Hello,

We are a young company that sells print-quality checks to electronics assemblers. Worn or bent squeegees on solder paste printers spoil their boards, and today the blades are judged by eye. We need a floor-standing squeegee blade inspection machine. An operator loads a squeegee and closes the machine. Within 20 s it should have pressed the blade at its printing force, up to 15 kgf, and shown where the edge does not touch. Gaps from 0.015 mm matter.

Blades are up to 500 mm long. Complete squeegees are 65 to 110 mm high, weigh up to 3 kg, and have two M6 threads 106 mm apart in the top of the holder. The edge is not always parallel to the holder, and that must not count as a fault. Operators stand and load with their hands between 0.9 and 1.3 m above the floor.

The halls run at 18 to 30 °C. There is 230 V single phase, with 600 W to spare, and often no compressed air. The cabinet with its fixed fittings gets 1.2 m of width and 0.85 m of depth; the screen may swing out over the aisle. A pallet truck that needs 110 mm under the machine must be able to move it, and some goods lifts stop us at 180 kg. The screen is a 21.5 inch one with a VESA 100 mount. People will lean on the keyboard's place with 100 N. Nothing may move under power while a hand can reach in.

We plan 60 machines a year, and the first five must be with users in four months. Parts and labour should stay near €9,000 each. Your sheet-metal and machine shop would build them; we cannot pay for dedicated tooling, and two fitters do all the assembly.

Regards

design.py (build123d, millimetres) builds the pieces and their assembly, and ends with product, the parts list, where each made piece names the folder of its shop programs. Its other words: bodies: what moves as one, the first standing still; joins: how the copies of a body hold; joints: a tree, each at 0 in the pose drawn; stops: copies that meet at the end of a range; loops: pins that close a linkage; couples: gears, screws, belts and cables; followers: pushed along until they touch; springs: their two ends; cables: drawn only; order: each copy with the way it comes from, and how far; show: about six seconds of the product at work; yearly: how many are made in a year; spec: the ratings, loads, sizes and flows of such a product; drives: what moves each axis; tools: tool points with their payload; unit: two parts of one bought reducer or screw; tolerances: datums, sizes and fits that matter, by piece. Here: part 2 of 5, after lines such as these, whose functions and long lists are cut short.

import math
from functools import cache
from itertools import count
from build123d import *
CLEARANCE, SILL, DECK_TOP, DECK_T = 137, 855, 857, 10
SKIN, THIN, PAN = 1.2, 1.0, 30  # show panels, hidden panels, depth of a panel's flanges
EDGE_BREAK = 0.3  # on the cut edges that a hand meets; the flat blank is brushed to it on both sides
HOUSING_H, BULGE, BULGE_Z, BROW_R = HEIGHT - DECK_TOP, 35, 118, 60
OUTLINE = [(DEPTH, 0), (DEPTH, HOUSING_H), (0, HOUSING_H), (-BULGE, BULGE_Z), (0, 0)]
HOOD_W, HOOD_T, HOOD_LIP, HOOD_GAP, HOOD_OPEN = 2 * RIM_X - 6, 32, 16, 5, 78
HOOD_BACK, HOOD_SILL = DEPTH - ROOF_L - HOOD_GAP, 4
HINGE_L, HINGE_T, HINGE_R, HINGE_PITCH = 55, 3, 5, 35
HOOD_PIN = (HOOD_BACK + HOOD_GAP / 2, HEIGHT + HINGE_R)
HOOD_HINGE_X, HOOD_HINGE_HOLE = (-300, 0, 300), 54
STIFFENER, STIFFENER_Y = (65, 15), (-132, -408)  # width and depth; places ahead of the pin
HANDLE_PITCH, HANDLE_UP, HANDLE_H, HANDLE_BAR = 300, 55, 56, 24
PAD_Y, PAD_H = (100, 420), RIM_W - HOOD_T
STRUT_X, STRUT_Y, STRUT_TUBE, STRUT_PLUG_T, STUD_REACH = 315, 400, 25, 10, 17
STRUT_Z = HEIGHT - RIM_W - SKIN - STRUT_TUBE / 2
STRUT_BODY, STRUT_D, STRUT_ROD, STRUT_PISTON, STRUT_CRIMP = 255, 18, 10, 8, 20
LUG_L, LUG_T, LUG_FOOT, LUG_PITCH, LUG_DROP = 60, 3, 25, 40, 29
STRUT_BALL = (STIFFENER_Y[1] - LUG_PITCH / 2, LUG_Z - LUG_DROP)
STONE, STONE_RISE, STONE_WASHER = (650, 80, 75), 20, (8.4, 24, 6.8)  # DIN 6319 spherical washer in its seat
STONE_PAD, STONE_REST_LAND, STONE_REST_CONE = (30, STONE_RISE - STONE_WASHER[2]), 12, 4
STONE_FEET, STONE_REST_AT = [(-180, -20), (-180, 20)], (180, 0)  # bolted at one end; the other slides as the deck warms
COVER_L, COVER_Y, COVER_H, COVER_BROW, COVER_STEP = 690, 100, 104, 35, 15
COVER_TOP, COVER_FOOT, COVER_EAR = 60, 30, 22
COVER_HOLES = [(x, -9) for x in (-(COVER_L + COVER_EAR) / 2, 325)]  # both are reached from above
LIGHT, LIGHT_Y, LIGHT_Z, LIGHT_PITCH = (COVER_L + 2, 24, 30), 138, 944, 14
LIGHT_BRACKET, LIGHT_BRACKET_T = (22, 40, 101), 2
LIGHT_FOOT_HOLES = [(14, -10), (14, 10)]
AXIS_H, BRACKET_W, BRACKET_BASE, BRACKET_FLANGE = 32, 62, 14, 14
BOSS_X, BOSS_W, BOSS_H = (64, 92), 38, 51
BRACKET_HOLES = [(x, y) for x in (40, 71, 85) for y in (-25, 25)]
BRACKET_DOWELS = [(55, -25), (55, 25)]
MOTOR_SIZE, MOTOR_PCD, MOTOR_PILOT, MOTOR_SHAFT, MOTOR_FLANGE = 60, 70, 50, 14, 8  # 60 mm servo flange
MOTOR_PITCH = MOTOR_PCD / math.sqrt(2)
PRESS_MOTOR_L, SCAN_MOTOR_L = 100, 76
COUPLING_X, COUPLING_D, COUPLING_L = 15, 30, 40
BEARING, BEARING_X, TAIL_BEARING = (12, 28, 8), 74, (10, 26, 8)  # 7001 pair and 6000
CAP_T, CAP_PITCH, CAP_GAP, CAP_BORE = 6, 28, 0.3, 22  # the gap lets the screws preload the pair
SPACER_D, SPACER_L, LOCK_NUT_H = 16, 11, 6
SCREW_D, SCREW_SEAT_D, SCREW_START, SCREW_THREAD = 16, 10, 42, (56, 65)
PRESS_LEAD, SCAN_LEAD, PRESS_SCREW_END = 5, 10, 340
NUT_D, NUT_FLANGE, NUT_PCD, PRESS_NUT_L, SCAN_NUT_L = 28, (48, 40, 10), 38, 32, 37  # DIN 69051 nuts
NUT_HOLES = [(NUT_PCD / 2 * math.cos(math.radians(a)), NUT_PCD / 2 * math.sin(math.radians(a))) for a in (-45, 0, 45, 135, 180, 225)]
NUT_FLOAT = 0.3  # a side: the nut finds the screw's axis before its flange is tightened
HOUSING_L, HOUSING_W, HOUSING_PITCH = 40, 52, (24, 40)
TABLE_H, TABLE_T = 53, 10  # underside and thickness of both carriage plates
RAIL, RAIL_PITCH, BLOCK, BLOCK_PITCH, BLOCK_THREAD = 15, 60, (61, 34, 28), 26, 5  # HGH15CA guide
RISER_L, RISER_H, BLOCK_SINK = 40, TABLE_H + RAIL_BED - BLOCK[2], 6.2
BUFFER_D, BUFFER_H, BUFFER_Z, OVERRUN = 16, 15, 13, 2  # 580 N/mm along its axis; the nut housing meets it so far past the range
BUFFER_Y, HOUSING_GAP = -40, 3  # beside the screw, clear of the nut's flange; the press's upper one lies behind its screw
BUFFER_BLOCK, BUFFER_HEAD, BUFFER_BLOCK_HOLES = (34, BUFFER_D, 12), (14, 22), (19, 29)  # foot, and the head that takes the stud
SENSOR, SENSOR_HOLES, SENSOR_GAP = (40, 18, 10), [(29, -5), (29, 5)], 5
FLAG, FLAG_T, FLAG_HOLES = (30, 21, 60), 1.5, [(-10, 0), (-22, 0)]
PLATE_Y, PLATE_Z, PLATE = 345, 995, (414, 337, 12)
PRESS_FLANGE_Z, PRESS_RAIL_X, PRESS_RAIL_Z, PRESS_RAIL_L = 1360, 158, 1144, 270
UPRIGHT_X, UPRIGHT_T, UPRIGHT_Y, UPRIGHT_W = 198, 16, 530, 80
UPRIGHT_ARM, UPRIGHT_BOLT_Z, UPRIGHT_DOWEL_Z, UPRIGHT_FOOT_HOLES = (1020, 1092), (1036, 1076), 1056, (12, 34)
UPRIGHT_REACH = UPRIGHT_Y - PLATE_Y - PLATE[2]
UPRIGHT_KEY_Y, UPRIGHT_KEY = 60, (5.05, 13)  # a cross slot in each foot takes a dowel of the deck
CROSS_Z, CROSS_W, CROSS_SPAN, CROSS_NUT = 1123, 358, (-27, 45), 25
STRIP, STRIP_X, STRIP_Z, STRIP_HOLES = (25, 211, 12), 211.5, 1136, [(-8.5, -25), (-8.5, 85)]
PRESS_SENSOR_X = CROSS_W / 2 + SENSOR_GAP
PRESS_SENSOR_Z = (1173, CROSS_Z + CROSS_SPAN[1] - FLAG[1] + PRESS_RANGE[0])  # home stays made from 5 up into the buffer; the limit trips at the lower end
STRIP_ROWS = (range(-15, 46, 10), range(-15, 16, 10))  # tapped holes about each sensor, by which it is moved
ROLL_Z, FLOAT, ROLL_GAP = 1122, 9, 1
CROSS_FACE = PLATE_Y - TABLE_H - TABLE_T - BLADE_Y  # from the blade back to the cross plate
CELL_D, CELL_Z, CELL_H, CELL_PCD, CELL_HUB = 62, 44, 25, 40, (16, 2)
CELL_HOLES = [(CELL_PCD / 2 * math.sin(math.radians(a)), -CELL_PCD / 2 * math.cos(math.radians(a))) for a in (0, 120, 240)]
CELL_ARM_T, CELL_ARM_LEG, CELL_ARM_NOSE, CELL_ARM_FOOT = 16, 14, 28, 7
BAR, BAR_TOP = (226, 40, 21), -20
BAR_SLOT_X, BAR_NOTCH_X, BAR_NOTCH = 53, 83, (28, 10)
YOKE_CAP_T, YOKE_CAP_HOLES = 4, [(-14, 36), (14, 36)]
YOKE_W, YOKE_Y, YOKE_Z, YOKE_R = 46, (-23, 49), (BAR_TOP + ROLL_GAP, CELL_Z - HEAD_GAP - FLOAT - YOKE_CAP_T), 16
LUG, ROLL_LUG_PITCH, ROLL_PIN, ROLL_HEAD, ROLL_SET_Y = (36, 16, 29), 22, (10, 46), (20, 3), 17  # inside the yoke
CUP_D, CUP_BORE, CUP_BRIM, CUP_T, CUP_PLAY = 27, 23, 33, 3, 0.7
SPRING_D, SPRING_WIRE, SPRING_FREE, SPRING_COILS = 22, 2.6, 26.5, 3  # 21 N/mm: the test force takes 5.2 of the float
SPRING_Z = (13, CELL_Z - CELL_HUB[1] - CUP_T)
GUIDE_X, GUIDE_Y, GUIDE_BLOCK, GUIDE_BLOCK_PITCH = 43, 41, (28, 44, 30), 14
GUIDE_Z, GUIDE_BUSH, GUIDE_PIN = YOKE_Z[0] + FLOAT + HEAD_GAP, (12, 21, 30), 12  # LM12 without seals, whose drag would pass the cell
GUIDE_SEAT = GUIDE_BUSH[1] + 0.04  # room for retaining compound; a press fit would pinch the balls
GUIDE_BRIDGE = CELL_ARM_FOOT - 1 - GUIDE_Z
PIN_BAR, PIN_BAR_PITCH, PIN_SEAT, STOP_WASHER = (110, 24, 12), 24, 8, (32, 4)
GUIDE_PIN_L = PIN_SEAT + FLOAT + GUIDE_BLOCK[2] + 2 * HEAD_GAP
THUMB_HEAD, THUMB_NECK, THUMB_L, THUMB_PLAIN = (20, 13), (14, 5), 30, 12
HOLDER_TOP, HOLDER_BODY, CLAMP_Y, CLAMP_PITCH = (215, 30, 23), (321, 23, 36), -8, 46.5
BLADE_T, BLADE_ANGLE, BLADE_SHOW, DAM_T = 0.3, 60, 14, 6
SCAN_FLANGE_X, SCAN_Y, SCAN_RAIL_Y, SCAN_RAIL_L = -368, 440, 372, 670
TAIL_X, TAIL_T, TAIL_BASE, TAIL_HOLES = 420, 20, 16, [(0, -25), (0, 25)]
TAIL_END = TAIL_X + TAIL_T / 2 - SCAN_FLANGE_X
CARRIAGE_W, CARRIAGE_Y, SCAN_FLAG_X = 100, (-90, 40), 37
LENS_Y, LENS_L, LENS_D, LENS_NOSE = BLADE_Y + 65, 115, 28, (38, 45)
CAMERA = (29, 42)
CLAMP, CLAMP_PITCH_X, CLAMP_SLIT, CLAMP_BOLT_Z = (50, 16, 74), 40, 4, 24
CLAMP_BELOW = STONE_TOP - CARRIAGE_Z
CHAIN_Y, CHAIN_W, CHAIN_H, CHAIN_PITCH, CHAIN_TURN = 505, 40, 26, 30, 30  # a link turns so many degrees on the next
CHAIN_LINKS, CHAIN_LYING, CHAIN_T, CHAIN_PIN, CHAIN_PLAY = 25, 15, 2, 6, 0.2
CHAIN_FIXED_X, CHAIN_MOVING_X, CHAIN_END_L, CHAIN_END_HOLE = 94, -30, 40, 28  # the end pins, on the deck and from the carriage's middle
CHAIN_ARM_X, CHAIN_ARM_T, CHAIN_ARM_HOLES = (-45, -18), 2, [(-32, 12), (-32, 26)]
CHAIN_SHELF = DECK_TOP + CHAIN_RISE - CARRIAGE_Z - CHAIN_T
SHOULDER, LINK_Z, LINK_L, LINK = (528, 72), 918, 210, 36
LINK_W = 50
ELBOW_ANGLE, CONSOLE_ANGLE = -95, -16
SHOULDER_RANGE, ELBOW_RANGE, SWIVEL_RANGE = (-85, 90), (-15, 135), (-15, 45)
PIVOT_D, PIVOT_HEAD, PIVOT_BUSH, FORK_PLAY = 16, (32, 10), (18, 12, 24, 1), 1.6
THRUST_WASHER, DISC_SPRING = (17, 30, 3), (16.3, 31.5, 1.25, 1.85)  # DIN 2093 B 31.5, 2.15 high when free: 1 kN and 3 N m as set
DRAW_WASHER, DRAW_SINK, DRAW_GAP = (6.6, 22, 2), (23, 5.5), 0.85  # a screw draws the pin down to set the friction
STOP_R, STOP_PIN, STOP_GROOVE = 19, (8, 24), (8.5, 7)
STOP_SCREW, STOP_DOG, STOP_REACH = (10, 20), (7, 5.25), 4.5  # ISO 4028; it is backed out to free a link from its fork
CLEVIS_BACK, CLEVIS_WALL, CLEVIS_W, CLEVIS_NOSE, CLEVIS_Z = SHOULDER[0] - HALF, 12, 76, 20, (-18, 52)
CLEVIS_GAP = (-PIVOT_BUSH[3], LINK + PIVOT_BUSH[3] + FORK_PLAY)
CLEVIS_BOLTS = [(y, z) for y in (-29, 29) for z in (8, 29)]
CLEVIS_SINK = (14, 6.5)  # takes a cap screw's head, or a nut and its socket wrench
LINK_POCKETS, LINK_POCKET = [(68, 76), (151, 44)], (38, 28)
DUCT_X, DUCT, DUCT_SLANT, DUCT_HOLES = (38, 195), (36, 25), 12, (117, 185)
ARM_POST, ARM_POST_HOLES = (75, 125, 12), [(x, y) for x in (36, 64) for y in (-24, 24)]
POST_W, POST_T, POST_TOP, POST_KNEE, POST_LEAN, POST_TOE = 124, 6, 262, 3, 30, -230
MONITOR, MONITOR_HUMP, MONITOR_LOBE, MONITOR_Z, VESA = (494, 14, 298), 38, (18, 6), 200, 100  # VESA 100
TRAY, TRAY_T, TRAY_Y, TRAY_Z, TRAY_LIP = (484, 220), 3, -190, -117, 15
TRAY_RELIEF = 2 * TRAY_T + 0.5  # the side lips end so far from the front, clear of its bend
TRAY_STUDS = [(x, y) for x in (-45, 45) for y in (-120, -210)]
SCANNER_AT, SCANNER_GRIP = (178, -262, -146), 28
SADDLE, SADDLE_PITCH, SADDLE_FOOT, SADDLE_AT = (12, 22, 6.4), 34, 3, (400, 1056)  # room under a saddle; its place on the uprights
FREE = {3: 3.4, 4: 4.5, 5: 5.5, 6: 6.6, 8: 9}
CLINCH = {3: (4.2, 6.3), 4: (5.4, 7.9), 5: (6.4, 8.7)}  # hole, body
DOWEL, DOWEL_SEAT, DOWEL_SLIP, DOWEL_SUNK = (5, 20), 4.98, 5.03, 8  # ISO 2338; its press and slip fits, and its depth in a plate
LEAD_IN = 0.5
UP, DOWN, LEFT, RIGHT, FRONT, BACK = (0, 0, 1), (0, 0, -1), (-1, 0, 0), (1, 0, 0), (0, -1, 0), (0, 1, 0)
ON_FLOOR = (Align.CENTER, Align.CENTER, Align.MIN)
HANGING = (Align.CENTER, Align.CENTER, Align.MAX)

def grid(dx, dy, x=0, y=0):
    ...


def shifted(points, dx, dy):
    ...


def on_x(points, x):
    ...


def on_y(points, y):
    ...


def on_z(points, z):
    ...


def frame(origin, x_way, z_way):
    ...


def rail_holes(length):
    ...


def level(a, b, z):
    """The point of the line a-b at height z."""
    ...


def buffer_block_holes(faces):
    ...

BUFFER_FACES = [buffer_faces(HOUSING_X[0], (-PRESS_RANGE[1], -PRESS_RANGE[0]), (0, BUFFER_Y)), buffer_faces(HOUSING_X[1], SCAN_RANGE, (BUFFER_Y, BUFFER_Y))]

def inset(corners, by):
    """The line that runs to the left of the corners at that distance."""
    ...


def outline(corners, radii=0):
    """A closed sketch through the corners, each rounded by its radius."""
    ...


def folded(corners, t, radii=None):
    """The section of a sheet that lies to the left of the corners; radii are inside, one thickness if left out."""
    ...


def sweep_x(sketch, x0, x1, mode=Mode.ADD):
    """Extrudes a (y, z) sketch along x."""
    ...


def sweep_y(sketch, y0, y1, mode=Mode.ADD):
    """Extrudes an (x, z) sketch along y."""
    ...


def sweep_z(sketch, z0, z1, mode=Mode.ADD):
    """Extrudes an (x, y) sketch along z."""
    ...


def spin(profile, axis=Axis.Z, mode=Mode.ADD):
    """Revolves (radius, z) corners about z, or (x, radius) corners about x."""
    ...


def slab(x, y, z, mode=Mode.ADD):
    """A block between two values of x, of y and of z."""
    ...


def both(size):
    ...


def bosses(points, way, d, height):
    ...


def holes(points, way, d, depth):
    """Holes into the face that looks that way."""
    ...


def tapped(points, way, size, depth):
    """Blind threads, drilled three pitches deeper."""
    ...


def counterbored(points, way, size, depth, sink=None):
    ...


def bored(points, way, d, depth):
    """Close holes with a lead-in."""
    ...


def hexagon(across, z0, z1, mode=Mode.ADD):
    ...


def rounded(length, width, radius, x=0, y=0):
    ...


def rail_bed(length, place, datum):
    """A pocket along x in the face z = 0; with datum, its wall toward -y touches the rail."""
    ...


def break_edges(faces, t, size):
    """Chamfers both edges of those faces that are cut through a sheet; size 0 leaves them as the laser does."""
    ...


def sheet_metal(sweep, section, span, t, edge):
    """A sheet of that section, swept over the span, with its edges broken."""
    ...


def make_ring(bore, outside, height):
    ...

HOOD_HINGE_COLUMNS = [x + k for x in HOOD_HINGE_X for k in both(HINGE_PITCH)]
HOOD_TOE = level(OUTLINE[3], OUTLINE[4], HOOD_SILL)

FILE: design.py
HOOD_LINE = shifted(
    [(HOOD_BACK - HOOD_T - HOOD_LIP, HOUSING_H - HOOD_T), (HOOD_BACK - HOOD_T, HOUSING_H - HOOD_T), (HOOD_BACK, HOUSING_H), *OUTLINE[2:4], HOOD_TOE, (HOOD_TOE[0] + HOOD_T, HOOD_SILL)],
    -HOOD_PIN[0],
    DECK_TOP - HOOD_PIN[1],
)
CHIN_WAY = Vector(0, -BULGE_Z, -BULGE).normalized()
HANDLE_AT = Vector(0, *HOOD_LINE[5]) + Vector(0, -BULGE, BULGE_Z).normalized() * HANDLE_UP
HANDLE_FEET = [HANDLE_AT + Vector(x, 0, 0) for x in both(HANDLE_PITCH)]


def make_hood_skin(edge=EDGE_BREAK):
    with BuildPart() as part:
        sheet_metal(sweep_x, folded(HOOD_LINE, SKIN, [SKIN, SKIN, BROW_R - SKIN, SKIN, SKIN]), both(HOOD_W), SKIN, edge)
        holes([(x, -HOOD_HINGE_HOLE, -HINGE_R) for x in HOOD_HINGE_COLUMNS], UP, CLINCH[5][0], SKIN)
        holes(HANDLE_FEET, CHIN_WAY, FREE[6] + 0.4, SKIN)
    return part.part


def hood_cheek(side, edge):
    """The outer face lies on x = 0, and the lip points to -side."""
    skin = inset(HOOD_LINE, SKIN)
    inner = inset(HOOD_LINE[2:6], HOOD_T - 2 * SKIN)
    heel, toe = level(skin[1], skin[2], inner[0][1]), level(inner[2], inner[3], skin[5][1])
    lip_z = -HINGE_R - HOOD_T
    with BuildPart() as part:
        corners = [heel, *skin[2:6], toe, inner[2], inner[1]]
        sheet_metal(sweep_x, outline(corners, [0, SKIN, BROW_R - SKIN, SKIN, SKIN, 0, 0, BROW_R - HOOD_T]), sorted((0, -side * SKIN)), SKIN, edge)
        sheet_metal(sweep_y, folded([(-side * HOOD_LIP, lip_z), (0, lip_z), (0, lip_z + 10)][::side], SKIN), (HOOD_LINE[3][0] + BROW_R, HOOD_LINE[0][0] - 0.5), SKIN, edge)
    return part.part


def make_left_cheek(edge=EDGE_BREAK):
    return hood_cheek(-1, edge)


def make_right_cheek(edge=EDGE_BREAK):
    return hood_cheek(1, edge)


def make_stiffener(edge=EDGE_BREAK):
    width, depth = STIFFENER
    with BuildPart() as part:
        sheet_metal(sweep_x, folded([(-width / 2, depth), (-width / 2, 0), (width / 2, 0), (width / 2, depth)], SKIN), both(HOOD_W - 8), SKIN, edge)
    return part.part


def make_strut_lug():
    with BuildPart() as part:
        sweep_y(folded([(LUG_FOOT, 0), (0, 0), (0, -LUG_DROP - 12)], LUG_T), *both(LUG_L))
        holes([(0, y, -LUG_DROP) for y in both(LUG_PITCH)], LEFT, 8.4, LUG_T)
    return part.part


def make_handle_end():
    with BuildPart() as part:
        sweep_y(outline([(-20, 0), (20, 0), (20, 22), (-12, HANDLE_H), (-32, HANDLE_H), (-32, 29), (-20, 29)], [0, 0, 8, 6, 0, 0, 4]), *both(28))
        fillet(part.faces().filter_by(Axis.Y).edges().filter_by_position(Axis.Z, 1, HANDLE_H).filter_by_position(Axis.X, -31, 21), 2)
        holes([(0, 0, 0)], DOWN, 6, 14)
    return part.part


def make_handle_bar():
    with BuildPart() as part:
        with BuildSketch(Plane.YZ):
            Circle(HANDLE_BAR / 2)
            Circle(HANDLE_BAR / 2 - 2, mode=Mode.SUBTRACT)
            with PolarLocations(HANDLE_BAR / 2 + 0.6, 12):
                Circle(1.3, mode=Mode.SUBTRACT)
        extrude(amount=HANDLE_PITCH / 2 - 32, both=True)
    return part.part


def make_hood_pad():
    with BuildPart() as part:
        Cone(4.2, 5, PAD_H, align=HANGING)
    return part.part


HOOD = Pos(0, *HOOD_PIN) * Rot(-HOOD_OPEN, 0, 0)
STRUT_WAY = (HOOD * Pos(0, *STRUT_BALL)).position - Vector(0, STRUT_Y, STRUT_Z)
SOCKET_L = 22


def make_strut_body():
    with BuildPart() as part:
        spin([(0, SOCKET_L), (STRUT_D / 2, SOCKET_L), (STRUT_D / 2, STRUT_BODY), (STRUT_ROD / 2 + 0.05, STRUT_BODY), (STRUT_ROD / 2 + 0.05, STRUT_BODY - 10), (7.5, STRUT_BODY - 10), (7.5, 40), (0, 40)])
        with Locations((0, 0, STRUT_BODY - STRUT_CRIMP)):
            Torus(STRUT_D / 2 + 0.7, 1.5, mode=Mode.SUBTRACT)
    return part.part


def make_strut_rod():
    piston, tip = STRUT_BODY - 10, STRUT_WAY.length - SOCKET_L
    with BuildPart() as part:
        spin([(0, piston - STRUT_PISTON), (7.45, piston - STRUT_PISTON), (7.45, piston), (STRUT_ROD / 2, piston), (STRUT_ROD / 2, tip), (0, tip)])
    return part.part


def make_ball_socket():
    with BuildPart() as part:
        Sphere(9)
        bosses([(0, 0, 0)], UP, 12, SOCKET_L)
        Sphere(5.05, mode=Mode.SUBTRACT)
        holes([(10, 0, 0)], RIGHT, 8, 10)
    return part.part


def make_ball_stud():
    with BuildPart() as part:
        Sphere(5)
        bosses([(0, 0, 0)], UP, 6, 11)
        hexagon(13, 11, STUD_REACH)
        bosses([(0, 0, STUD_REACH)], UP, 8, 13)
    return part.part


# Stone and backlight


def make_stone():
    with BuildPart() as part:
        Box(*STONE, align=ON_FLOOR)
        chamfer(part.edges(), 1)
        holes(on_z(STONE_FEET, 0), DOWN, 8, 22)
    return part.part


def make_stone_pad():
    with BuildPart() as part:
        Cylinder(STONE_PAD[0] / 2, STONE_PAD[1], align=ON_FLOOR)
        chamfer(part.edges().filter_by(GeomType.CIRCLE), LEAD_IN)
        Hole(FREE[8] / 2)
    return part.part


def make_stone_rest():
    """The stone only lies on its narrow land."""
    r = STONE_PAD[0] / 2
    with BuildPart() as part:
        spin([(0, 0), (r - LEAD_IN, 0), (r, LEAD_IN), (r, STONE_RISE - STONE_REST_CONE), (STONE_REST_LAND / 2, STONE_RISE), (0, STONE_RISE)])
        tapped([(0, 0, 0)], DOWN, 6, 12)
    return part.part


def make_light_cover(edge=EDGE_BREAK):
    brow, toe = COVER_H - COVER_BROW, COVER_STEP - COVER_FOOT
    with BuildPart() as part:
        sweep_x(folded([(COVER_TOP, COVER_H), (0, COVER_H), (0, brow), (COVER_STEP, brow), (COVER_STEP, SKIN), (toe, SKIN)], SKIN), *both(COVER_L))
        slab((-COVER_L / 2 - COVER_EAR, -COVER_L / 2), (toe, COVER_STEP - 5), (0, SKIN))
        break_edges(part.faces(), SKIN, edge)
        holes(on_z(COVER_HOLES, 0), DOWN, FREE[5], SKIN)
    return part.part


LIGHT_HOLES = [(0, LIGHT_Z - DECK_TOP + z) for z in both(LIGHT_PITCH)]


def make_light_bracket():
    foot, width, height = LIGHT_BRACKET
    with BuildPart() as part:
        sweep_y(folded([(0, height), (0, 0), (foot, 0)], LIGHT_BRACKET_T), *both(width))
        holes(on_z(LIGHT_FOOT_HOLES, 0), DOWN, FREE[5], LIGHT_BRACKET_T)
        holes(on_x(LIGHT_HOLES, 0), LEFT, FREE[4], LIGHT_BRACKET_T)
    return part.part


def make_backlight():
    with BuildPart() as part:
        Box(*LIGHT)
        slab(both(LIGHT[0] - 30), (LIGHT[1] / 2 - 3, LIGHT[1] / 2), both(LIGHT[2] - 6), Mode.SUBTRACT)
        for way in (LEFT, RIGHT):
            holes([(way[0] * LIGHT[0] / 2, 0, z) for z in both(LIGHT_PITCH)], way, 4, 10)
    return part.part


def make_diffuser():
    with BuildPart() as part:
        slab(both(LIGHT[0] - 30), (LIGHT[1] / 2 - 3, LIGHT[1] / 2), both(LIGHT[2] - 6))
    return part.part


# Screw drives and guides

MOTOR_HOLES, CAP_HOLES = grid(MOTOR_PITCH, MOTOR_PITCH, 0, AXIS_H), grid(CAP_PITCH, CAP_PITCH, 0, AXIS_H)
BEARING_END = BEARING_X + 2 * BEARING[2]


def make_motor_bracket():
    with BuildPart() as part:
        slab((0, BOSS_X[1]), both(BRACKET_W), (0, BRACKET_BASE))
        slab((0, BRACKET_FLANGE), both(BRACKET_W), (0, AXIS_H + MOTOR_SIZE / 2))
        slab(BOSS_X, both(BOSS_W), (0, BOSS_H))
        holes(on_z(BRACKET_HOLES, BRACKET_BASE), UP, FREE[5], BRACKET_BASE)
        bored(on_z(BRACKET_DOWELS, 0), DOWN, DOWEL_SLIP, BRACKET_BASE)
        bored([(0, 0, AXIS_H)], LEFT, MOTOR_PILOT, 4)
        holes([(0, 0, AXIS_H)], LEFT, COUPLING_D + 4, BRACKET_FLANGE)
        tapped(on_x(MOTOR_HOLES, 0), LEFT, 5, BRACKET_FLANGE)
        bored([(BOSS_X[1], 0, AXIS_H)], RIGHT, BEARING[1], BOSS_X[1] - BEARING_X)
        holes([(BOSS_X[1], 0, AXIS_H)], RIGHT, CAP_BORE, BOSS_X[1] - BOSS_X[0])
        tapped(on_x(CAP_HOLES, BOSS_X[1]), RIGHT, 4, 8)
    return part.part


CAP_SPIGOT = BOSS_X[1] + CAP_GAP - BEARING_END


def make_bearing_cap():
    with BuildPart() as part:
        sweep_z(rounded(BOSS_W, BOSS_W, 2), 0, CAP_T)
        bosses([(0, 0, 0)], DOWN, BEARING[1] - 0.1, CAP_SPIGOT)
        Hole(CAP_BORE / 2)
        holes(on_z(grid(CAP_PITCH, CAP_PITCH), CAP_T), UP, FREE[4], CAP_T)
    return part.part


def make_bearing_spacer():
    with BuildPart() as part:
        Cylinder(SPACER_D / 2, SPACER_L, align=ON_FLOOR)
        Hole(BEARING[0] / 2 + 0.1)
    return part.part


def make_tail_support():
    with BuildPart() as part:
        slab(both(TAIL_T), both(BRACKET_W), (0, TAIL_BASE))
        slab(both(TAIL_T), both(BOSS_W), (0, BOSS_H))
        holes(on_z(TAIL_HOLES, TAIL_BASE), UP, FREE[5], TAIL_BASE)
        bored([(TAIL_T / 2, 0, AXIS_H)], RIGHT, TAIL_BEARING[1], TAIL_BEARING[2] + 0.5)
        holes([(TAIL_T / 2, 0, AXIS_H)], RIGHT, CAP_BORE, TAIL_T)
    return part.part


def make_nut_housing():
    with BuildPart() as part:
        slab(both(HOUSING_L), (BUFFER_Y - BUFFER_D / 2, HOUSING_W / 2), (HOUSING_GAP - AXIS_H, TABLE_H - AXIS_H))
        bored([(HOUSING_L / 2, 0, 0)], RIGHT, NUT_D + 2 * NUT_FLOAT, HOUSING_L)
        tapped(on_x(NUT_HOLES, HOUSING_L / 2), RIGHT, 5, 12)
        tapped(on_z(grid(*HOUSING_PITCH), TABLE_H - AXIS_H), UP, 5, 13)
    return part.part


def make_riser():
    with BuildPart() as part:
        Box(RISER_L, BLOCK[1], RISER_H, align=ON_FLOOR)
        holes(on_z(grid(BLOCK_PITCH, BLOCK_PITCH), RISER_H), UP, FREE[4], RISER_H)
    return part.part


def servo_motor(length):
    """The plugs point to -z."""
    with BuildPart() as part:
        sweep_x(rounded(MOTOR_SIZE, MOTOR_SIZE, 3), -length + 18, 0)
        sweep_x(rounded(MOTOR_SIZE - 3, MOTOR_SIZE - 3, 8), -length, -length + 18)
        for y, z in grid(MOTOR_SIZE - 2, MOTOR_SIZE - 2):
            sweep_x(rounded(20, 20, 5, y, z), -length, -MOTOR_FLANGE, Mode.SUBTRACT)
        bosses([(0, 0, 0)], RIGHT, MOTOR_PILOT - 0.02, 3)
        holes(on_x(grid(MOTOR_PITCH, MOTOR_PITCH), 0), RIGHT, FREE[5], MOTOR_FLANGE)
        holes([(3, 0, 0)], RIGHT, MOTOR_SHAFT + 0.1, 43)
        for x in (-length + 10, -length + 34):
            slab((x - 8, x + 8), both(22), (-MOTOR_SIZE / 2 - 12, -MOTOR_SIZE / 2 + 2))
    return part.part


def make_press_motor():
    return servo_motor(PRESS_MOTOR_L)


def make_scan_motor():
    return servo_motor(SCAN_MOTOR_L)


@cache
def make_motor_shaft():
    with BuildPart() as part:
        bosses([(-39.9, 0, 0)], RIGHT, MOTOR_SHAFT, 69.9)
    return part.part


def make_coupling():
    r = COUPLING_D / 2
    with BuildPart() as part:
        spin([(0, MOTOR_SHAFT / 2), (0, r), (14, r), (14, r - 2), (16, r - 2), (16, r), (24, r), (24, r - 2), (26, r - 2), (26, r), (COUPLING_L, r), (COUPLING_L, SCREW_SEAT_D / 2), (20, SCREW_SEAT_D / 2), (20, MOTOR_SHAFT / 2)], Axis.X)
        holes([(x, 9.5, r) for x in (7, COUPLING_L - 7)], UP, 4.5, 9)
    return part.part


def ball_track(start, end, lead):
    r = SCREW_D / 2
    return [corner for x in range(start, end, lead) for corner in ((x, r), (x + 1.5, r - 1.5), (x + 3, r))]


SCREW_JOURNAL = [(SCREW_START, 0), (SCREW_START, SCREW_SEAT_D / 2), (SCREW_THREAD[0], SCREW_SEAT_D / 2), (SCREW_THREAD[0], BEARING[0] / 2), (BEARING_END, BEARING[0] / 2), (BEARING_END, SCREW_D / 2)]


def make_press_screw():
    with BuildPart() as part:
        spin([*SCREW_JOURNAL, *ball_track(118, PRESS_SCREW_END - 4, PRESS_LEAD), (PRESS_SCREW_END, SCREW_D / 2), (PRESS_SCREW_END, 0)], Axis.X)
    return part.part


def make_scan_screw():
    shoulder, r = TAIL_END - TAIL_BEARING[2], TAIL_BEARING[0] / 2
    tail = [(shoulder - 1, SCREW_D / 2), (shoulder, 7), (shoulder, r), (TAIL_END, r), (TAIL_END, 3.5), (TAIL_END + 0.95, 3.5), (TAIL_END + 0.95, r), (TAIL_END + 4, r), (TAIL_END + 4, 0)]
    with BuildPart() as part:
        spin([*SCREW_JOURNAL, *ball_track(106, int(shoulder) - 8, SCAN_LEAD), *tail], Axis.X)
    return part.part


@cache
def make_ball_nut(length):
    d, flats, t = NUT_FLANGE
    with BuildPart() as part:
        spin([(-length, SCREW_D / 2 + 0.05), (-length, NUT_D / 2 - 0.02), (0, NUT_D / 2 - 0.02), (0, d / 2), (t, d / 2), (t, SCREW_D / 2 + 0.05)], Axis.X)
        slab((-length, t), both(d), both(flats), Mode.INTERSECT)
        holes(on_x(NUT_HOLES, t), RIGHT, FREE[5], t)
    return part.part


def rail_section(play=0):
    half = [(RAIL / 2 + play, 0), (RAIL / 2 + play, 6), (RAIL / 2 - 2 + play, 8), (RAIL / 2 - 2 + play, 9.5), (RAIL / 2 + play, 11.5), (RAIL / 2 + play, RAIL + play)]
    return outline(half + [(-y, z) for y, z in half[::-1]])


@cache
def make_guide_rail(length):
    with BuildPart() as part:
        sweep_x(rail_section(), *both(length))
        holes([(x, 0, RAIL) for x in rail_holes(length)], UP, FREE[4], RAIL)
        holes([(x, 0, RAIL) for x in rail_holes(length)], UP, 7.5, 5.3)
    return part.part


@cache
def make_guide_block():
    length, width, height = BLOCK
    with BuildPart() as part:
        slab(both(RISER_L), both(width), (4.3, height))
        slab(both(length), both(width - 1), (4.5, height - 1))
        sweep_x(rail_section(0.05), *both(length), Mode.SUBTRACT)
        holes(on_z(grid(BLOCK_PITCH, BLOCK_PITCH), height), UP, 4, BLOCK_THREAD)
    return part.part


def make_buffer():
    with BuildPart() as part:
        Cylinder(BUFFER_D / 2, BUFFER_H, align=ON_FLOOR)
        bosses([(0, 0, 0)], DOWN, 5, 8)
    return part.part


def make_buffer_block():
    """The buffer stands on the face x = 0."""
    length, width, height = BUFFER_BLOCK
    with BuildPart() as part:
        slab((0, length), both(width), (0, height))
        slab((0, BUFFER_HEAD[0]), both(width), (0, BUFFER_HEAD[1]))
        holes([(x, 0, height) for x in BUFFER_BLOCK_HOLES], UP, FREE[5], height)
        tapped([(0, 0, BUFFER_Z)], LEFT, 5, 10)
    return part.part


def make_end_sensor():
    """The sensing face lies on x = 0."""
    with BuildPart() as part:
        sweep_z(rounded(*SENSOR[:2], 1.5, x=SENSOR[0] / 2), 0, SENSOR[2])
        holes(on_z(SENSOR_HOLES, 0), DOWN, FREE[3], SENSOR[2])
    return part.part


def make_sensor_flag():
    """It wraps the edge x = 0 of a plate whose face is z = 0."""
    foot, width, vane = FLAG
    with BuildPart() as part:
        sweep_y(folded([(2 * FLAG_T, FLAG_T - vane), (2 * FLAG_T, FLAG_T), (-foot, FLAG_T)], FLAG_T), *both(width))
        holes(on_z(FLAG_HOLES, 0), DOWN, FREE[3], FLAG_T)
    return part.part


# Press unit; the plates have y upward and z toward the operator

PLATE_UPRIGHT_HOLES = [(x, z - PLATE_Z) for x in (-UPRIGHT_X, UPRIGHT_X) for z in UPRIGHT_BOLT_Z]
PLATE_DOWEL_HOLES = [(x, UPRIGHT_DOWEL_Z - PLATE_Z) for x in (-UPRIGHT_X, UPRIGHT_X)]
PLATE_BRACKET_HOLES, PLATE_BRACKET_DOWELS, PLATE_BUFFER_HOLES = (
    [(y, PRESS_FLANGE_Z - PLATE_Z - x) for x, y in points] for points in (BRACKET_HOLES, BRACKET_DOWELS, buffer_block_holes(BUFFER_FACES[0]))
)
PLATE_RAIL_HOLES = [(x, PRESS_RAIL_Z - PLATE_Z + z) for x in (-PRESS_RAIL_X, PRESS_RAIL_X) for z in rail_holes(PRESS_RAIL_L)]


def make_back_plate():
    width, height, t = PLATE
    with BuildPart() as part:
        slab(both(width), (0, height), (-t, 0))
        for x in (-PRESS_RAIL_X, PRESS_RAIL_X):  # the right rail is free to follow the left
            rail_bed(PRESS_RAIL_L, Pos(x, PRESS_RAIL_Z - PLATE_Z) * Rot(0, 0, -90), datum=x < 0)
        counterbored(on_z(PLATE_UPRIGHT_HOLES, 0), UP, 6, t)
        holes(on_z(PLATE_DOWEL_HOLES + PLATE_BRACKET_DOWELS, 0), UP, DOWEL_SEAT, t)
        holes(on_z(PLATE_RAIL_HOLES, 0), UP, 4, t)
        holes(on_z(PLATE_BRACKET_HOLES + PLATE_BUFFER_HOLES, 0), UP, 5, t)
        holes(on_z(shifted(STRIP_HOLES, STRIP_X, STRIP_Z - PLATE_Z), 0), UP, 3, t)
    return part.part

def upright_outline():
    under, top = (z - DECK_TOP for z in UPRIGHT_ARM)
    corners = [(0, 0), (UPRIGHT_W, 0), (UPRIGHT_W, top - 60), (UPRIGHT_W - 60, top), (-UPRIGHT_REACH, top), (-UPRIGHT_REACH, under), (0, under)]
    return outline(corners, [0, 0, 10, 10, 0, 0, 12])


def make_upright():
    with BuildPart() as part:
        sweep_x(upright_outline(), *both(UPRIGHT_T))
        tapped([(0, -UPRIGHT_REACH, z - DECK_TOP) for z in UPRIGHT_BOLT_Z], FRONT, 6, 17)
        bored([(0, -UPRIGHT_REACH, UPRIGHT_DOWEL_Z - DECK_TOP)], FRONT, DOWEL_SLIP, 12)
        slab(both(UPRIGHT_T), [UPRIGHT_KEY_Y + y for y in both(UPRIGHT_KEY[0])], (0, UPRIGHT_KEY[1]), Mode.SUBTRACT)
        tapped([(0, y, 0) for y in UPRIGHT_FOOT_HOLES], DOWN, 8, 18)
        tapped([(UPRIGHT_T / 2, SADDLE_AT[0] - UPRIGHT_Y + y, SADDLE_AT[1] - DECK_TOP) for y in both(SADDLE_PITCH)], RIGHT, 3, 9)
    return part.part


CROSS_BLOCK_HOLES = [hole for x in (-PRESS_RAIL_X, PRESS_RAIL_X) for hole in grid(BLOCK_PITCH, BLOCK_PITCH, x)]
CROSS_NUT_HOLES = grid(*HOUSING_PITCH[::-1], 0, CROSS_NUT)
CROSS_GUIDE_HOLES = [(x + k, ROLL_Z + GUIDE_Z + GUIDE_BLOCK[2] / 2 - CROSS_Z) for x in (-GUIDE_X, GUIDE_X) for k in both(GUIDE_BLOCK_PITCH)]
CROSS_FLAG_AT = (CROSS_W / 2, CROSS_SPAN[1] - FLAG[1] / 2)


def make_cross_plate():
    with BuildPart() as part:
        slab(both(CROSS_W), CROSS_SPAN, (0, TABLE_T))
        counterbored(on_z(CROSS_BLOCK_HOLES, TABLE_T), UP, 4, TABLE_T, BLOCK_SINK)
        counterbored(on_z(CROSS_GUIDE_HOLES, 0), DOWN, 5, TABLE_T)
        holes(on_z(CROSS_NUT_HOLES, 0), DOWN, FREE[5], TABLE_T)
        holes(on_z(shifted(FLAG_HOLES, *CROSS_FLAG_AT), 0), DOWN, 3, TABLE_T)
    return part.part


def make_sensor_strip():
    sensors = [(PRESS_SENSOR_X + SENSOR_HOLES[0][0] - STRIP_X, z + k - STRIP_Z) for z, row in zip(PRESS_SENSOR_Z, STRIP_ROWS) for k in row]
    with BuildPart() as part:
        Box(*STRIP, align=ON_FLOOR)
        holes(on_z(STRIP_HOLES, 0), DOWN, FREE[3], STRIP[2])
        holes(on_z(sensors, 0), DOWN, 3, STRIP[2])
    return part.part


# Force head, about the roll pin

CELL_TOP = CELL_Z + CELL_H
CELL_ARM_HOLES = shifted(CROSS_NUT_HOLES, 0, CROSS_Z - ROLL_Z)


def make_cell_arm():
    leg, top = CROSS_FACE - CELL_ARM_LEG, CELL_TOP + CELL_ARM_T
    corners = [(CROSS_FACE, CELL_ARM_FOOT), (CROSS_FACE, top), (-CELL_ARM_NOSE, top), (-CELL_ARM_NOSE, CELL_TOP), (leg, CELL_TOP), (leg, CELL_ARM_FOOT)]
    with BuildPart() as part:
        sweep_x(outline(corners, [0, 5, 3, 0, 12, 0]), *both(HOUSING_W))
        holes(on_y(CELL_ARM_HOLES, CROSS_FACE), BACK, FREE[5], CELL_ARM_LEG)
        counterbored(on_z(CELL_HOLES, top), UP, 4, CELL_ARM_T)
    return part.part


def make_load_cell():
    """It senses pull and push on its tapped hub."""
    r, (hub, rise) = CELL_D / 2, CELL_HUB
    with BuildPart() as part:
        spin([(0, -rise), (hub / 2, -rise), (hub / 2, 0), (r - 1, 0), (r, 1), (r, 15), (r - 8, 15), (r - 8, 18), (r - 4, 18), (r - 4, CELL_H), (0, CELL_H)])
        bosses([(r - 2, 0, 8)], RIGHT, 8, 9)
        holes(on_z(CELL_HOLES, CELL_H), UP, 4, 10)
        holes([(0, 0, -rise)], DOWN, 6, 12)
    return part.part


CUP_Z = (YOKE_Z[1] - CUP_T, CELL_Z - CELL_HUB[1])


def make_spring_cup():
    """Its crown is screwed to the cell's hub and seats the spring; the head hangs on its brim, and lands under it."""
    bottom, top = CUP_Z
    with BuildPart() as part:
        spin([(0, bottom), (CUP_BRIM / 2, bottom), (CUP_BRIM / 2, YOKE_Z[1]), (CUP_D / 2, YOKE_Z[1]), (CUP_D / 2, top - LEAD_IN), (CUP_D / 2 - LEAD_IN, top), (0, top)])
        holes([(0, 0, bottom)], DOWN, CUP_BORE, SPRING_Z[1] - bottom)
        holes([(0, 0, top)], UP, FREE[6], CUP_T)
    return part.part


def make_guide_holder():
    """One block for both bushings; its bridge passes behind the yoke and under the cell arm."""
    width, depth, height = GUIDE_BLOCK
    back, inner, outer = CROSS_FACE - GUIDE_Y, GUIDE_X - width / 2, GUIDE_X + width / 2
    half = [(outer, back), (outer, back - depth), (inner, back - depth), (inner, back - CELL_ARM_LEG)]
    with BuildPart() as part:
        sweep_z(outline([(-x, y) for x, y in half] + half[::-1], [0, 6, 6, 7, 7, 6, 6, 0]), 0, height)
        slab(both(2 * inner), (back - depth, back), (GUIDE_BRIDGE, height), Mode.SUBTRACT)
        bored([(x, 0, height) for x in (-GUIDE_X, GUIDE_X)], UP, GUIDE_SEAT, height)
        tapped([(x, back, height / 2) for x, z in CROSS_GUIDE_HOLES], BACK, 5, 13)
    return part.part


def make_guide_pin():
    with BuildPart() as part:
        Cylinder(GUIDE_PIN / 2 - 0.02, GUIDE_PIN_L, align=ON_FLOOR)
        chamfer(part.edges().filter_by(GeomType.CIRCLE), LEAD_IN)
        tapped([(0, 0, GUIDE_PIN_L)], UP, 6, 11)
        tapped([(0, 0, 0)], DOWN, 6, 11)
    return part.part


def make_stop_washer():
    with BuildPart() as part:
        Cylinder(STOP_WASHER[0] / 2, STOP_WASHER[1], align=ON_FLOOR)
        chamfer(part.edges().filter_by(GeomType.CIRCLE), LEAD_IN)
        Hole(FREE[6] / 2)
    return part.part


def make_pin_bar():
    with BuildPart() as part:
        sweep_z(rounded(*PIN_BAR[:2], 6), -PIN_BAR[2], 0)
        bored([(x, 0, 0) for x in (-GUIDE_X, GUIDE_X)], UP, GUIDE_PIN, PIN_SEAT)
        holes([(x, 0, 0) for x in (-GUIDE_X, GUIDE_X)], UP, FREE[6], PIN_BAR[2])
        holes([(x, 0, 0) for x in both(PIN_BAR_PITCH)], UP, FREE[5], PIN_BAR[2])
    return part.part


def yoke_outline():
    front, back = YOKE_Y
    return outline([(-YOKE_W / 2, back), (-YOKE_W / 2, front), (YOKE_W / 2, front), (YOKE_W / 2, back)], [2, YOKE_R, YOKE_R, 2])


def make_yoke_cap():
    with BuildPart() as part:
        sweep_z(yoke_outline(), 0, YOKE_CAP_T)
        Hole(CUP_D / 2 + CUP_PLAY)
        holes(on_z(YOKE_CAP_HOLES, 0), DOWN, FREE[4], YOKE_CAP_T)
    return part.part


def make_yoke():
    front, (bottom, top) = YOKE_Y[0], YOKE_Z
    with BuildPart() as part:
        sweep_z(yoke_outline(), bottom, top)
        slab(both(YOKE_W), both(LUG[1] + 0.3), (bottom, bottom + LUG[2]), Mode.SUBTRACT)
        holes([(0, 0, top)], UP, CUP_BRIM + 2 * CUP_PLAY, CUP_T + FLOAT)
        holes([(0, 0, top)], UP, CUP_BORE, top - SPRING_Z[0])
        tapped(on_z(YOKE_CAP_HOLES, top), UP, 4, 10)
        bored([(0, front, 0)], FRONT, ROLL_PIN[0], ROLL_PIN[1] + 2)
        holes([(YOKE_W / 2, ROLL_SET_Y, 0)], RIGHT, 4, YOKE_W / 2)
        holes([(YOKE_W / 2, ROLL_SET_Y, 0)], RIGHT, FREE[4], 8)
        tapped([(x, GUIDE_Y, bottom) for x in both(PIN_BAR_PITCH)], DOWN, 5, 10)
    return part.part


def make_roll_lug():
    width, t, height = LUG
    top = BAR_TOP + height
    with BuildPart() as part:
        sweep_y(outline([(-width / 2, BAR_TOP), (width / 2, BAR_TOP), (width / 2, top), (-width / 2, top)], [0, 0, 8, 8]), *both(t))
        bored([(0, -t / 2, 0)], FRONT, ROLL_PIN[0] + 2, t)
        tapped([(x, 0, BAR_TOP) for x in both(ROLL_LUG_PITCH)], DOWN, 5, 11)
    return part.part


def headed_pin(d, length, head):
    """A running pin, 0.04 under size, that hangs from its head."""
    r, (head_d, head_t) = d / 2 - 0.02, head
    spin([(0, -length), (r - LEAD_IN, -length), (r, LEAD_IN - length), (r, 0), (head_d / 2, 0), (head_d / 2, head_t - LEAD_IN), (head_d / 2 - LEAD_IN, head_t), (0, head_t)])


def make_roll_pin():
    with BuildPart() as part:
        headed_pin(*ROLL_PIN, ROLL_HEAD)
    return part.part


def make_contact_spring():
    return make_ring(SPRING_D - 2 * SPRING_WIRE, SPRING_D, SPRING_Z[1] - SPRING_Z[0])


def make_mounting_bar():
    length, depth, height = BAR
    with BuildPart() as part:
        Box(*BAR, align=HANGING)
        with BuildSketch():
            with Locations(*[(x, -depth / 2) for x in (-BAR_SLOT_X, BAR_SLOT_X)]):
                SlotCenterToCenter(depth, 7, rotation=90)
            with Locations(*[(x, -depth / 2) for x in (-BAR_NOTCH_X, BAR_NOTCH_X)]):
                RectangleRounded(BAR_NOTCH[0], 2 * BAR_NOTCH[1], 7)
        extrude(amount=-height, mode=Mode.SUBTRACT)
        counterbored([(x, 0, -height) for x in both(ROLL_LUG_PITCH)], DOWN, 5, height)
    return part.part


def make_thumb_screw():
    (d, h), (neck, rise) = THUMB_HEAD, THUMB_NECK
    with BuildPart() as part:
        spin([(0, -THUMB_L), (2.5, -THUMB_L), (3, 0.5 - THUMB_L), (3, 0), (neck / 2, 0), (neck / 2, rise), (d / 2 - 1, rise), (d / 2, rise + 1), (d / 2, rise + h - 1), (d / 2 - 1, rise + h), (0, rise + h)])
    return part.part


# The sample squeegee, from its top face

CLAMP_BOTTOM = -HOLDER_TOP[2] - HOLDER_BODY[2]
CLAMP_SCREWS = [(k * CLAMP_PITCH, CLAMP_BOTTOM + 12) for k in range(-3, 4)]


def make_squeegee_holder():
    length, depth, height = HOLDER_BODY
    with BuildPart() as part:
        Box(*HOLDER_TOP, align=HANGING)
        slab(both(24), both(HOLDER_TOP[1]), (-8, 0), Mode.SUBTRACT)
        slab(both(length), (CLAMP_Y, CLAMP_Y + depth), (CLAMP_BOTTOM, -HOLDER_TOP[2]))
        slab(both(length), (CLAMP_Y - 5, CLAMP_Y - BLADE_T), (CLAMP_BOTTOM, -HOLDER_TOP[2]))
        for side in (-1, 1):  # paste dams
            slab((side * length / 2, side * (length / 2 + DAM_T)), (CLAMP_Y - 8, CLAMP_Y + depth), (CLAMP_BOTTOM - BLADE_SHOW + 2, 5 - HOLDER_TOP[2]))
        holes([(x, 0, 0) for x in (-BAR_SLOT_X, BAR_SLOT_X)], UP, 6, 12)
        holes(on_y(CLAMP_SCREWS, CLAMP_Y - 5), FRONT, 10, 3)
    return part.part


def make_squeegee_blade():
    edge = (CLAMP_Y + BLADE_SHOW / math.tan(math.radians(BLADE_ANGLE)), CLAMP_BOTTOM - BLADE_SHOW)
    corners = [(CLAMP_Y, CLAMP_BOTTOM + 20), (CLAMP_Y, CLAMP_BOTTOM), edge]
    with BuildPart() as part:
        sweep_x(outline(corners + shifted(corners, -BLADE_T, 0)[::-1]), *both(HOLDER_BODY[0]))
    return part.part


def make_squeegee_screw():
    with BuildPart() as part:
        Cylinder(4.25, 3.5, align=ON_FLOOR)
        hexagon(4, 1, 3.5, Mode.SUBTRACT)
    return part.part


# Camera carriage, about the screw's axis, from the plate's underside

CARRIAGE_BLOCK_HOLES = grid(BLOCK_PITCH, BLOCK_PITCH, 0, SCAN_RAIL_Y - SCAN_Y)
CARRIAGE_FLAG = frame((SCAN_FLAG_X, CARRIAGE_Y[0], TABLE_T), FRONT, UP)
CARRIAGE_FLAG_HOLES = [(SCAN_FLAG_X + y, CARRIAGE_Y[0] - x) for x, y in FLAG_HOLES]
CLAMP_HOLES = [(x, TABLE_T / 2) for x in both(CLAMP_PITCH_X)]
SHELF_HOLES = [(CHAIN_MOVING_X + CHAIN_END_HOLE, CHAIN_Y - SCAN_Y + y) for y in both(CHAIN_W / 2)]


def make_carriage_plate():
    with BuildPart() as part:
        slab(both(CARRIAGE_W), CARRIAGE_Y, (0, TABLE_T))
        counterbored(on_z(CARRIAGE_BLOCK_HOLES, TABLE_T), UP, 4, TABLE_T, BLOCK_SINK)
        counterbored(on_z(grid(*HOUSING_PITCH), TABLE_T), UP, 5, TABLE_T)
        holes(on_z(CARRIAGE_FLAG_HOLES, 0), DOWN, 3, TABLE_T)
        holes(on_z(CHAIN_ARM_HOLES, 0), DOWN, 4, TABLE_T)
        tapped(on_y(CLAMP_HOLES, CARRIAGE_Y[0]), FRONT, 4, 10)
    return part.part


def make_lens_clamp():
    """About the lens's axis, ahead of the face that bears on the carriage."""
    width, t, height = CLAMP
    top = height - CLAMP_BELOW
    with BuildPart() as part:
        sweep_y(rounded(width, height, 3, y=top - height / 2), -t, 0)
        bored([(0, -t, 0)], FRONT, LENS_D, t)
        slab(both(CLAMP_SLIT), (-t, 0), (0, top), Mode.SUBTRACT)
        holes(on_y(shifted(CLAMP_HOLES, 0, -CLAMP_BELOW), -t), FRONT, FREE[4], t)
        tapped([(-CLAMP_SLIT / 2, -t / 2, CLAMP_BOLT_Z)], RIGHT, 4, 15)
        holes([(width / 2, -t / 2, CLAMP_BOLT_Z)], RIGHT, FREE[4], width / 2)
    return part.part


def make_lens():
    """It looks along -z; the C-mount's shoulder is at z = LENS_L."""
    d, length = LENS_NOSE
    r = LENS_D / 2 - 0.01
    with BuildPart() as part:
        spin([(0, 2), (d / 2 - 2, 3), (d / 2 - 2, 0), (d / 2, 0), (d / 2, length - 8), (r, length), (r, LENS_L), (12.7, LENS_L), (12.7, LENS_L + 4), (0, LENS_L + 4)])
    return part.part


def make_camera():
    size, length = CAMERA
    with BuildPart() as part:
        Cylinder(size / 2 - 0.5, 10, align=ON_FLOOR)
        sweep_z(rounded(size, size, 2), 10, length)
        holes([(0, 0, 0)], DOWN, 25.4, 6)  # C-mount
        slab(both(16), both(12), (length, length + 14))
    return part.part


def make_chain_arm():
    t, back, toe, end = CHAIN_ARM_T, CARRIAGE_Y[1], CHAIN_ARM_HOLES[0][1] - 8, CHAIN_MOVING_X + CHAIN_END_L
    corners = [(toe, TABLE_T), (back, TABLE_T), (back, CHAIN_SHELF - t), (CHAIN_Y - SCAN_Y + CHAIN_W / 2, CHAIN_SHELF - t)]
    with BuildPart() as part:
        sweep_x(folded(corners, t), CHAIN_ARM_X[0], end)
        slab((CHAIN_ARM_X[1], end), (toe, back + 3 * t), (TABLE_T, CHAIN_SHELF + t), Mode.SUBTRACT)
        holes(on_z(CHAIN_ARM_HOLES, TABLE_T), DOWN, FREE[4], t)
        holes(on_z(SHELF_HOLES, CHAIN_SHELF), UP, CLINCH[4][0], t)
    return part.part


CHAIN_OUTER = (CHAIN_W / 2 - CHAIN_T, CHAIN_W / 2)
CHAIN_INNER = (CHAIN_OUTER[0] - CHAIN_PLAY - CHAIN_T, CHAIN_OUTER[0] - CHAIN_PLAY)
CHAIN_CLEAR = CHAIN_H / 2 + CHAIN_PLAY


def chain_cheeks(x, reach, inner):
    """Two cheeks that are round about a pin at x and run on to reach; the inner ones carry the pins."""
    y0, y1 = CHAIN_INNER if inner else CHAIN_OUTER
    for side in (-1, 1):
        bosses([(x, side * y0, 0)], (0, side, 0), CHAIN_H, CHAIN_T)
        slab((x, reach), (side * y0, side * y1), both(CHAIN_H))
        if inner:
            bosses([(x, side * y1, 0)], (0, side, 0), CHAIN_PIN, CHAIN_T + CHAIN_PLAY)
        else:
            holes([(x, side * y1, 0)], (0, side, 0), CHAIN_PIN + CHAIN_PLAY, CHAIN_T)


def make_chain_link():
    far = CHAIN_PITCH - CHAIN_CLEAR
    with BuildPart() as part:
        chain_cheeks(0, far, inner=False)
        chain_cheeks(CHAIN_PITCH, CHAIN_CLEAR, inner=True)
        for side in (-1, 1):
            slab((CHAIN_CLEAR, far), (side * CHAIN_INNER[0], side * CHAIN_OUTER[1]), both(CHAIN_H))
            slab((CHAIN_CLEAR, far + 6), both(2 * CHAIN_INNER[0]), (side * (CHAIN_H / 2 - 3), side * CHAIN_H / 2))
    return part.part


def chain_bracket(inner, underside):
    """About its pin; the floor is screwed down."""
    half = (CHAIN_INNER if inner else CHAIN_OUTER)[1]
    with BuildPart() as part:
        chain_cheeks(0, CHAIN_END_L, inner)
        slab((CHAIN_PITCH / 2, CHAIN_END_L), both(2 * half), (underside, CHAIN_T - CHAIN_H / 2))
        holes([(CHAIN_END_HOLE, y, underside) for y in both(CHAIN_W / 2)], DOWN, FREE[4], 2 * CHAIN_T)
    return part.part


def make_chain_foot():
    return chain_bracket(True, -CHAIN_H / 2)


def make_chain_end():
    return chain_bracket(False, -CHAIN_H / 2 - CHAIN_T)


def chain_turns(roll=0):
    """The angle at each pin from the foot on, once the bend has rolled so many links."""
    first = CHAIN_LYING - roll
    return [CHAIN_TURN * max(0, min(1, k + 1 - first, first + 180 / CHAIN_TURN - k)) for k in range(CHAIN_LINKS)]


def chain_places(roll=0):
    """Each link, at the pin that it turns on."""
    place, places = Pos(CHAIN_FIXED_X, CHAIN_Y, DECK_TOP + CHAIN_H / 2) * Rot(0, 0, 180), []
    for turn in chain_turns(roll):
        places.append(place * Rot(0, -turn, 0))
        place = places[-1] * Pos(CHAIN_PITCH, 0, 0)
    return places


# Console; z = 0 is a link's underside

THRUST_Z = LINK + PIVOT_BUSH[3]
DISC_Z = THRUST_Z + THRUST_WASHER[2]
PIVOT_Z = DISC_Z + DISC_SPRING[3]
DRAW_Z = [underside + DRAW_SINK[1] for underside in (CLEVIS_Z[0], -THRUST_Z, CLEVIS_Z[0])]  # the draw washer's seat at shoulder, elbow and swivel
PIVOT_L, ELBOW_L = (PIVOT_Z - z - DRAW_GAP for z in DRAW_Z[:2])
SET_SCREW_Z, STOP_SEAT = CLEVIS_GAP[0] - 5, STOP_PIN[0] - 0.03


def make_arm_post():
    """Its outer corner lies along y."""
    foot, height, t = ARM_POST
    with BuildPart() as part:
        sweep_y(outline([(0, 0), (foot, 0), (foot, t), (t, t), (t, height), (0, height)]), *both(CLEVIS_W))
        holes(on_z(ARM_POST_HOLES, t), UP, FREE[6], t)
        holes(on_x(shifted(CLEVIS_BOLTS, 0, LINK_Z - DECK_TOP), 0), LEFT, 6, t)
    return part.part


def make_clevis():
    back, wall, half = -CLEVIS_BACK, CLEVIS_WALL - CLEVIS_BACK, CLEVIS_W / 2
    corners = [(back, -half), (wall, -half), (CLEVIS_NOSE, -17), (CLEVIS_NOSE, 17), (wall, half), (back, half)]
    with BuildPart() as part:
        sweep_z(outline(corners, [0, 0, 14, 14, 0, 0]), *CLEVIS_Z)
        slab((wall, CLEVIS_NOSE), both(CLEVIS_W), CLEVIS_GAP, Mode.SUBTRACT)
        bored([(0, 0, CLEVIS_Z[1])], UP, PIVOT_HEAD[0], CLEVIS_Z[1] - CLEVIS_GAP[1])
        holes([(0, 0, CLEVIS_Z[0])], DOWN, *DRAW_SINK)
        holes([(0, 0, CLEVIS_Z[1])], UP, PIVOT_D, CLEVIS_Z[1] - CLEVIS_Z[0])
        holes([(-STOP_R, 0, CLEVIS_Z[0])], DOWN, STOP_SCREW[0], CLEVIS_GAP[0] - CLEVIS_Z[0])
        holes([(CLEVIS_NOSE, 0, SET_SCREW_Z)], RIGHT, 5, CLEVIS_NOSE)
        holes(on_x(CLEVIS_BOLTS, wall), RIGHT, FREE[6], CLEVIS_WALL)
        holes(on_x(CLEVIS_BOLTS, wall), RIGHT, *CLEVIS_SINK)
    return part.part


def link_body():
    with BuildSketch() as sketch:
        with Locations((LINK_L / 2, 0)):
            SlotCenterToCenter(LINK_L, LINK_W)
    extrude(sketch.sketch, amount=LINK)
    for x, length in LINK_POCKETS:
        sweep_z(rounded(length, LINK_POCKET[0], 7, x), 0, LINK_POCKET[1], Mode.SUBTRACT)


def link_eye(x, start, end, stop):
    """A bushed eye, with the groove in which a stop of that diameter runs from one angle to the other."""
    play = math.degrees((STOP_GROOVE[0] - stop) / 2 / STOP_R)
    bored([(x, 0, LINK)], UP, PIVOT_BUSH[0], LINK)
    with BuildSketch() as groove:
        with BuildLine(mode=Mode.PRIVATE) as path:
            CenterArc((x, 0), STOP_R, start + play, end - start - 2 * play)
        SlotArc(path.edge(), STOP_GROOVE[0])
    extrude(groove.sketch, amount=STOP_GROOVE[1], mode=Mode.SUBTRACT)


def make_upper_link():
    with BuildPart() as part:
        link_body()
        link_eye(0, 180 - SHOULDER_RANGE[1], 180 - SHOULDER_RANGE[0], STOP_DOG[0])
        bored([(LINK_L, 0, LINK)], UP, PIVOT_D, LINK)
        holes([(LINK_L, 0, 0)], DOWN, *DRAW_SINK)
        holes([(LINK_L - STOP_R, 0, LINK)], UP, STOP_SEAT, 19)
        holes([(LINK_L + LINK_W / 2, 0, LINK - 12)], RIGHT, 5, LINK_W / 2)
        tapped([(x, 0, 0) for x in DUCT_HOLES], DOWN, 4, 11)
    return part.part


def make_fore_link():
    swivel = -90 + CONSOLE_ANGLE - ELBOW_ANGLE
    with BuildPart() as part:
        link_body()
        link_eye(0, 180 - ELBOW_ANGLE - ELBOW_RANGE[1], 180 - ELBOW_ANGLE - ELBOW_RANGE[0], STOP_PIN[0])
        link_eye(LINK_L, swivel + SWIVEL_RANGE[0], swivel + SWIVEL_RANGE[1], STOP_DOG[0])
        tapped([(DUCT_HOLES[0], y, 0) for y in both(SADDLE_PITCH)], DOWN, 3, 9)
    return part.part


def friction_pin(length):
    """Its head runs in the fork's upper jaw and presses the disc spring; its tip takes the draw screw."""
    with BuildPart() as part:
        headed_pin(PIVOT_D, length, (PIVOT_HEAD[0] - 0.04, PIVOT_HEAD[1]))
        tapped([(0, 0, -length)], DOWN, 6, 11)
    return part.part


def make_pivot_pin():
    return friction_pin(PIVOT_L)


def make_elbow_pin():
    return friction_pin(ELBOW_L)


def make_pivot_bush():
    d, length, flange, t = PIVOT_BUSH
    with BuildPart() as part:
        spin([(PIVOT_D / 2, t), (flange / 2, t), (flange / 2, 0), (d / 2, 0), (d / 2, t - length), (PIVOT_D / 2, t - length)])
    return part.part


def make_disc_spring():
    """As it is set."""
    bore, outside, t, height = DISC_SPRING
    with BuildPart() as part:
        spin([(bore / 2, 0), (bore / 2 + 1, 0), (outside / 2, height - t), (outside / 2, height), (outside / 2 - 1, height), (bore / 2, t)])
    return part.part


def make_arm_duct():
    (x0, x1), (width, height) = DUCT_X, DUCT
    front = 3 - LINK_W / 2
    with BuildPart() as part:
        sweep_x(folded([(front + width - 6, 0), (front, 0), (front, -height), (front + width, -height)], SKIN), x0, x1)
        sweep_y(outline([(x0, -2 * SKIN), (x0 + DUCT_SLANT, 2 * SKIN - height), (x0 + DUCT_SLANT, -height), (x0, -height)]), *both(LINK_W), Mode.SUBTRACT)
        holes([(x, 0, 0) for x in DUCT_HOLES], UP, FREE[4], SKIN)
        holes([(x, 0, -height) for x in DUCT_HOLES], DOWN, 9, SKIN)
    return part.part


POST_FACE, POST_FOOT = -CLEVIS_BACK - POST_T, TRAY_Z - TRAY_T - POST_T
VESA_HOLES = grid(VESA, VESA, 0, MONITOR_Z)


def make_monitor_post(edge=EDGE_BREAK):
    knee, heel = (-CLEVIS_BACK, POST_KNEE), (-CLEVIS_BACK - POST_LEAN, POST_FOOT)
    with BuildPart() as part:
        sheet_metal(sweep_x, folded([(POST_TOE, POST_FOOT), heel, knee, (-CLEVIS_BACK, POST_TOP)], POST_T, [1.5 * POST_T] * 2), both(POST_W), POST_T, edge)
        holes(on_y(CLEVIS_BOLTS, POST_FACE), FRONT, 5, POST_T)
        holes(on_y(VESA_HOLES, POST_FACE), FRONT, FREE[4], POST_T)
        holes(on_z(TRAY_STUDS, POST_FOOT), DOWN, FREE[5], POST_T)
        with BuildSketch(Plane((0, *level(knee, heel, TRAY_Z + 22)), x_dir=RIGHT, z_dir=(0, POST_FOOT - POST_KNEE, POST_LEAN))):
            SlotOverall(56, 12)
        extrude(amount=POST_T, mode=Mode.SUBTRACT)
        break_edges(part.faces(Select.LAST), POST_T, edge)
    return part.part


def make_tray(edge=EDGE_BREAK):
    width, depth = TRAY
    with BuildPart() as part:
        sheet_metal(sweep_x, folded([(depth / 2, 0), (-depth / 2, 0), (-depth / 2, -TRAY_LIP)], TRAY_T), both(width - 4 * TRAY_T), TRAY_T, edge)
        sheet_metal(sweep_y, folded([(width / 2, -TRAY_LIP), (width / 2, 0), (-width / 2, 0), (-width / 2, -TRAY_LIP)], TRAY_T), (TRAY_RELIEF - depth / 2, depth / 2), TRAY_T, edge)
        holes(on_z(shifted([*TRAY_STUDS, SCANNER_AT[:2]], 0, -TRAY_Y), 0), UP, 4, TRAY_T)
    return part.part
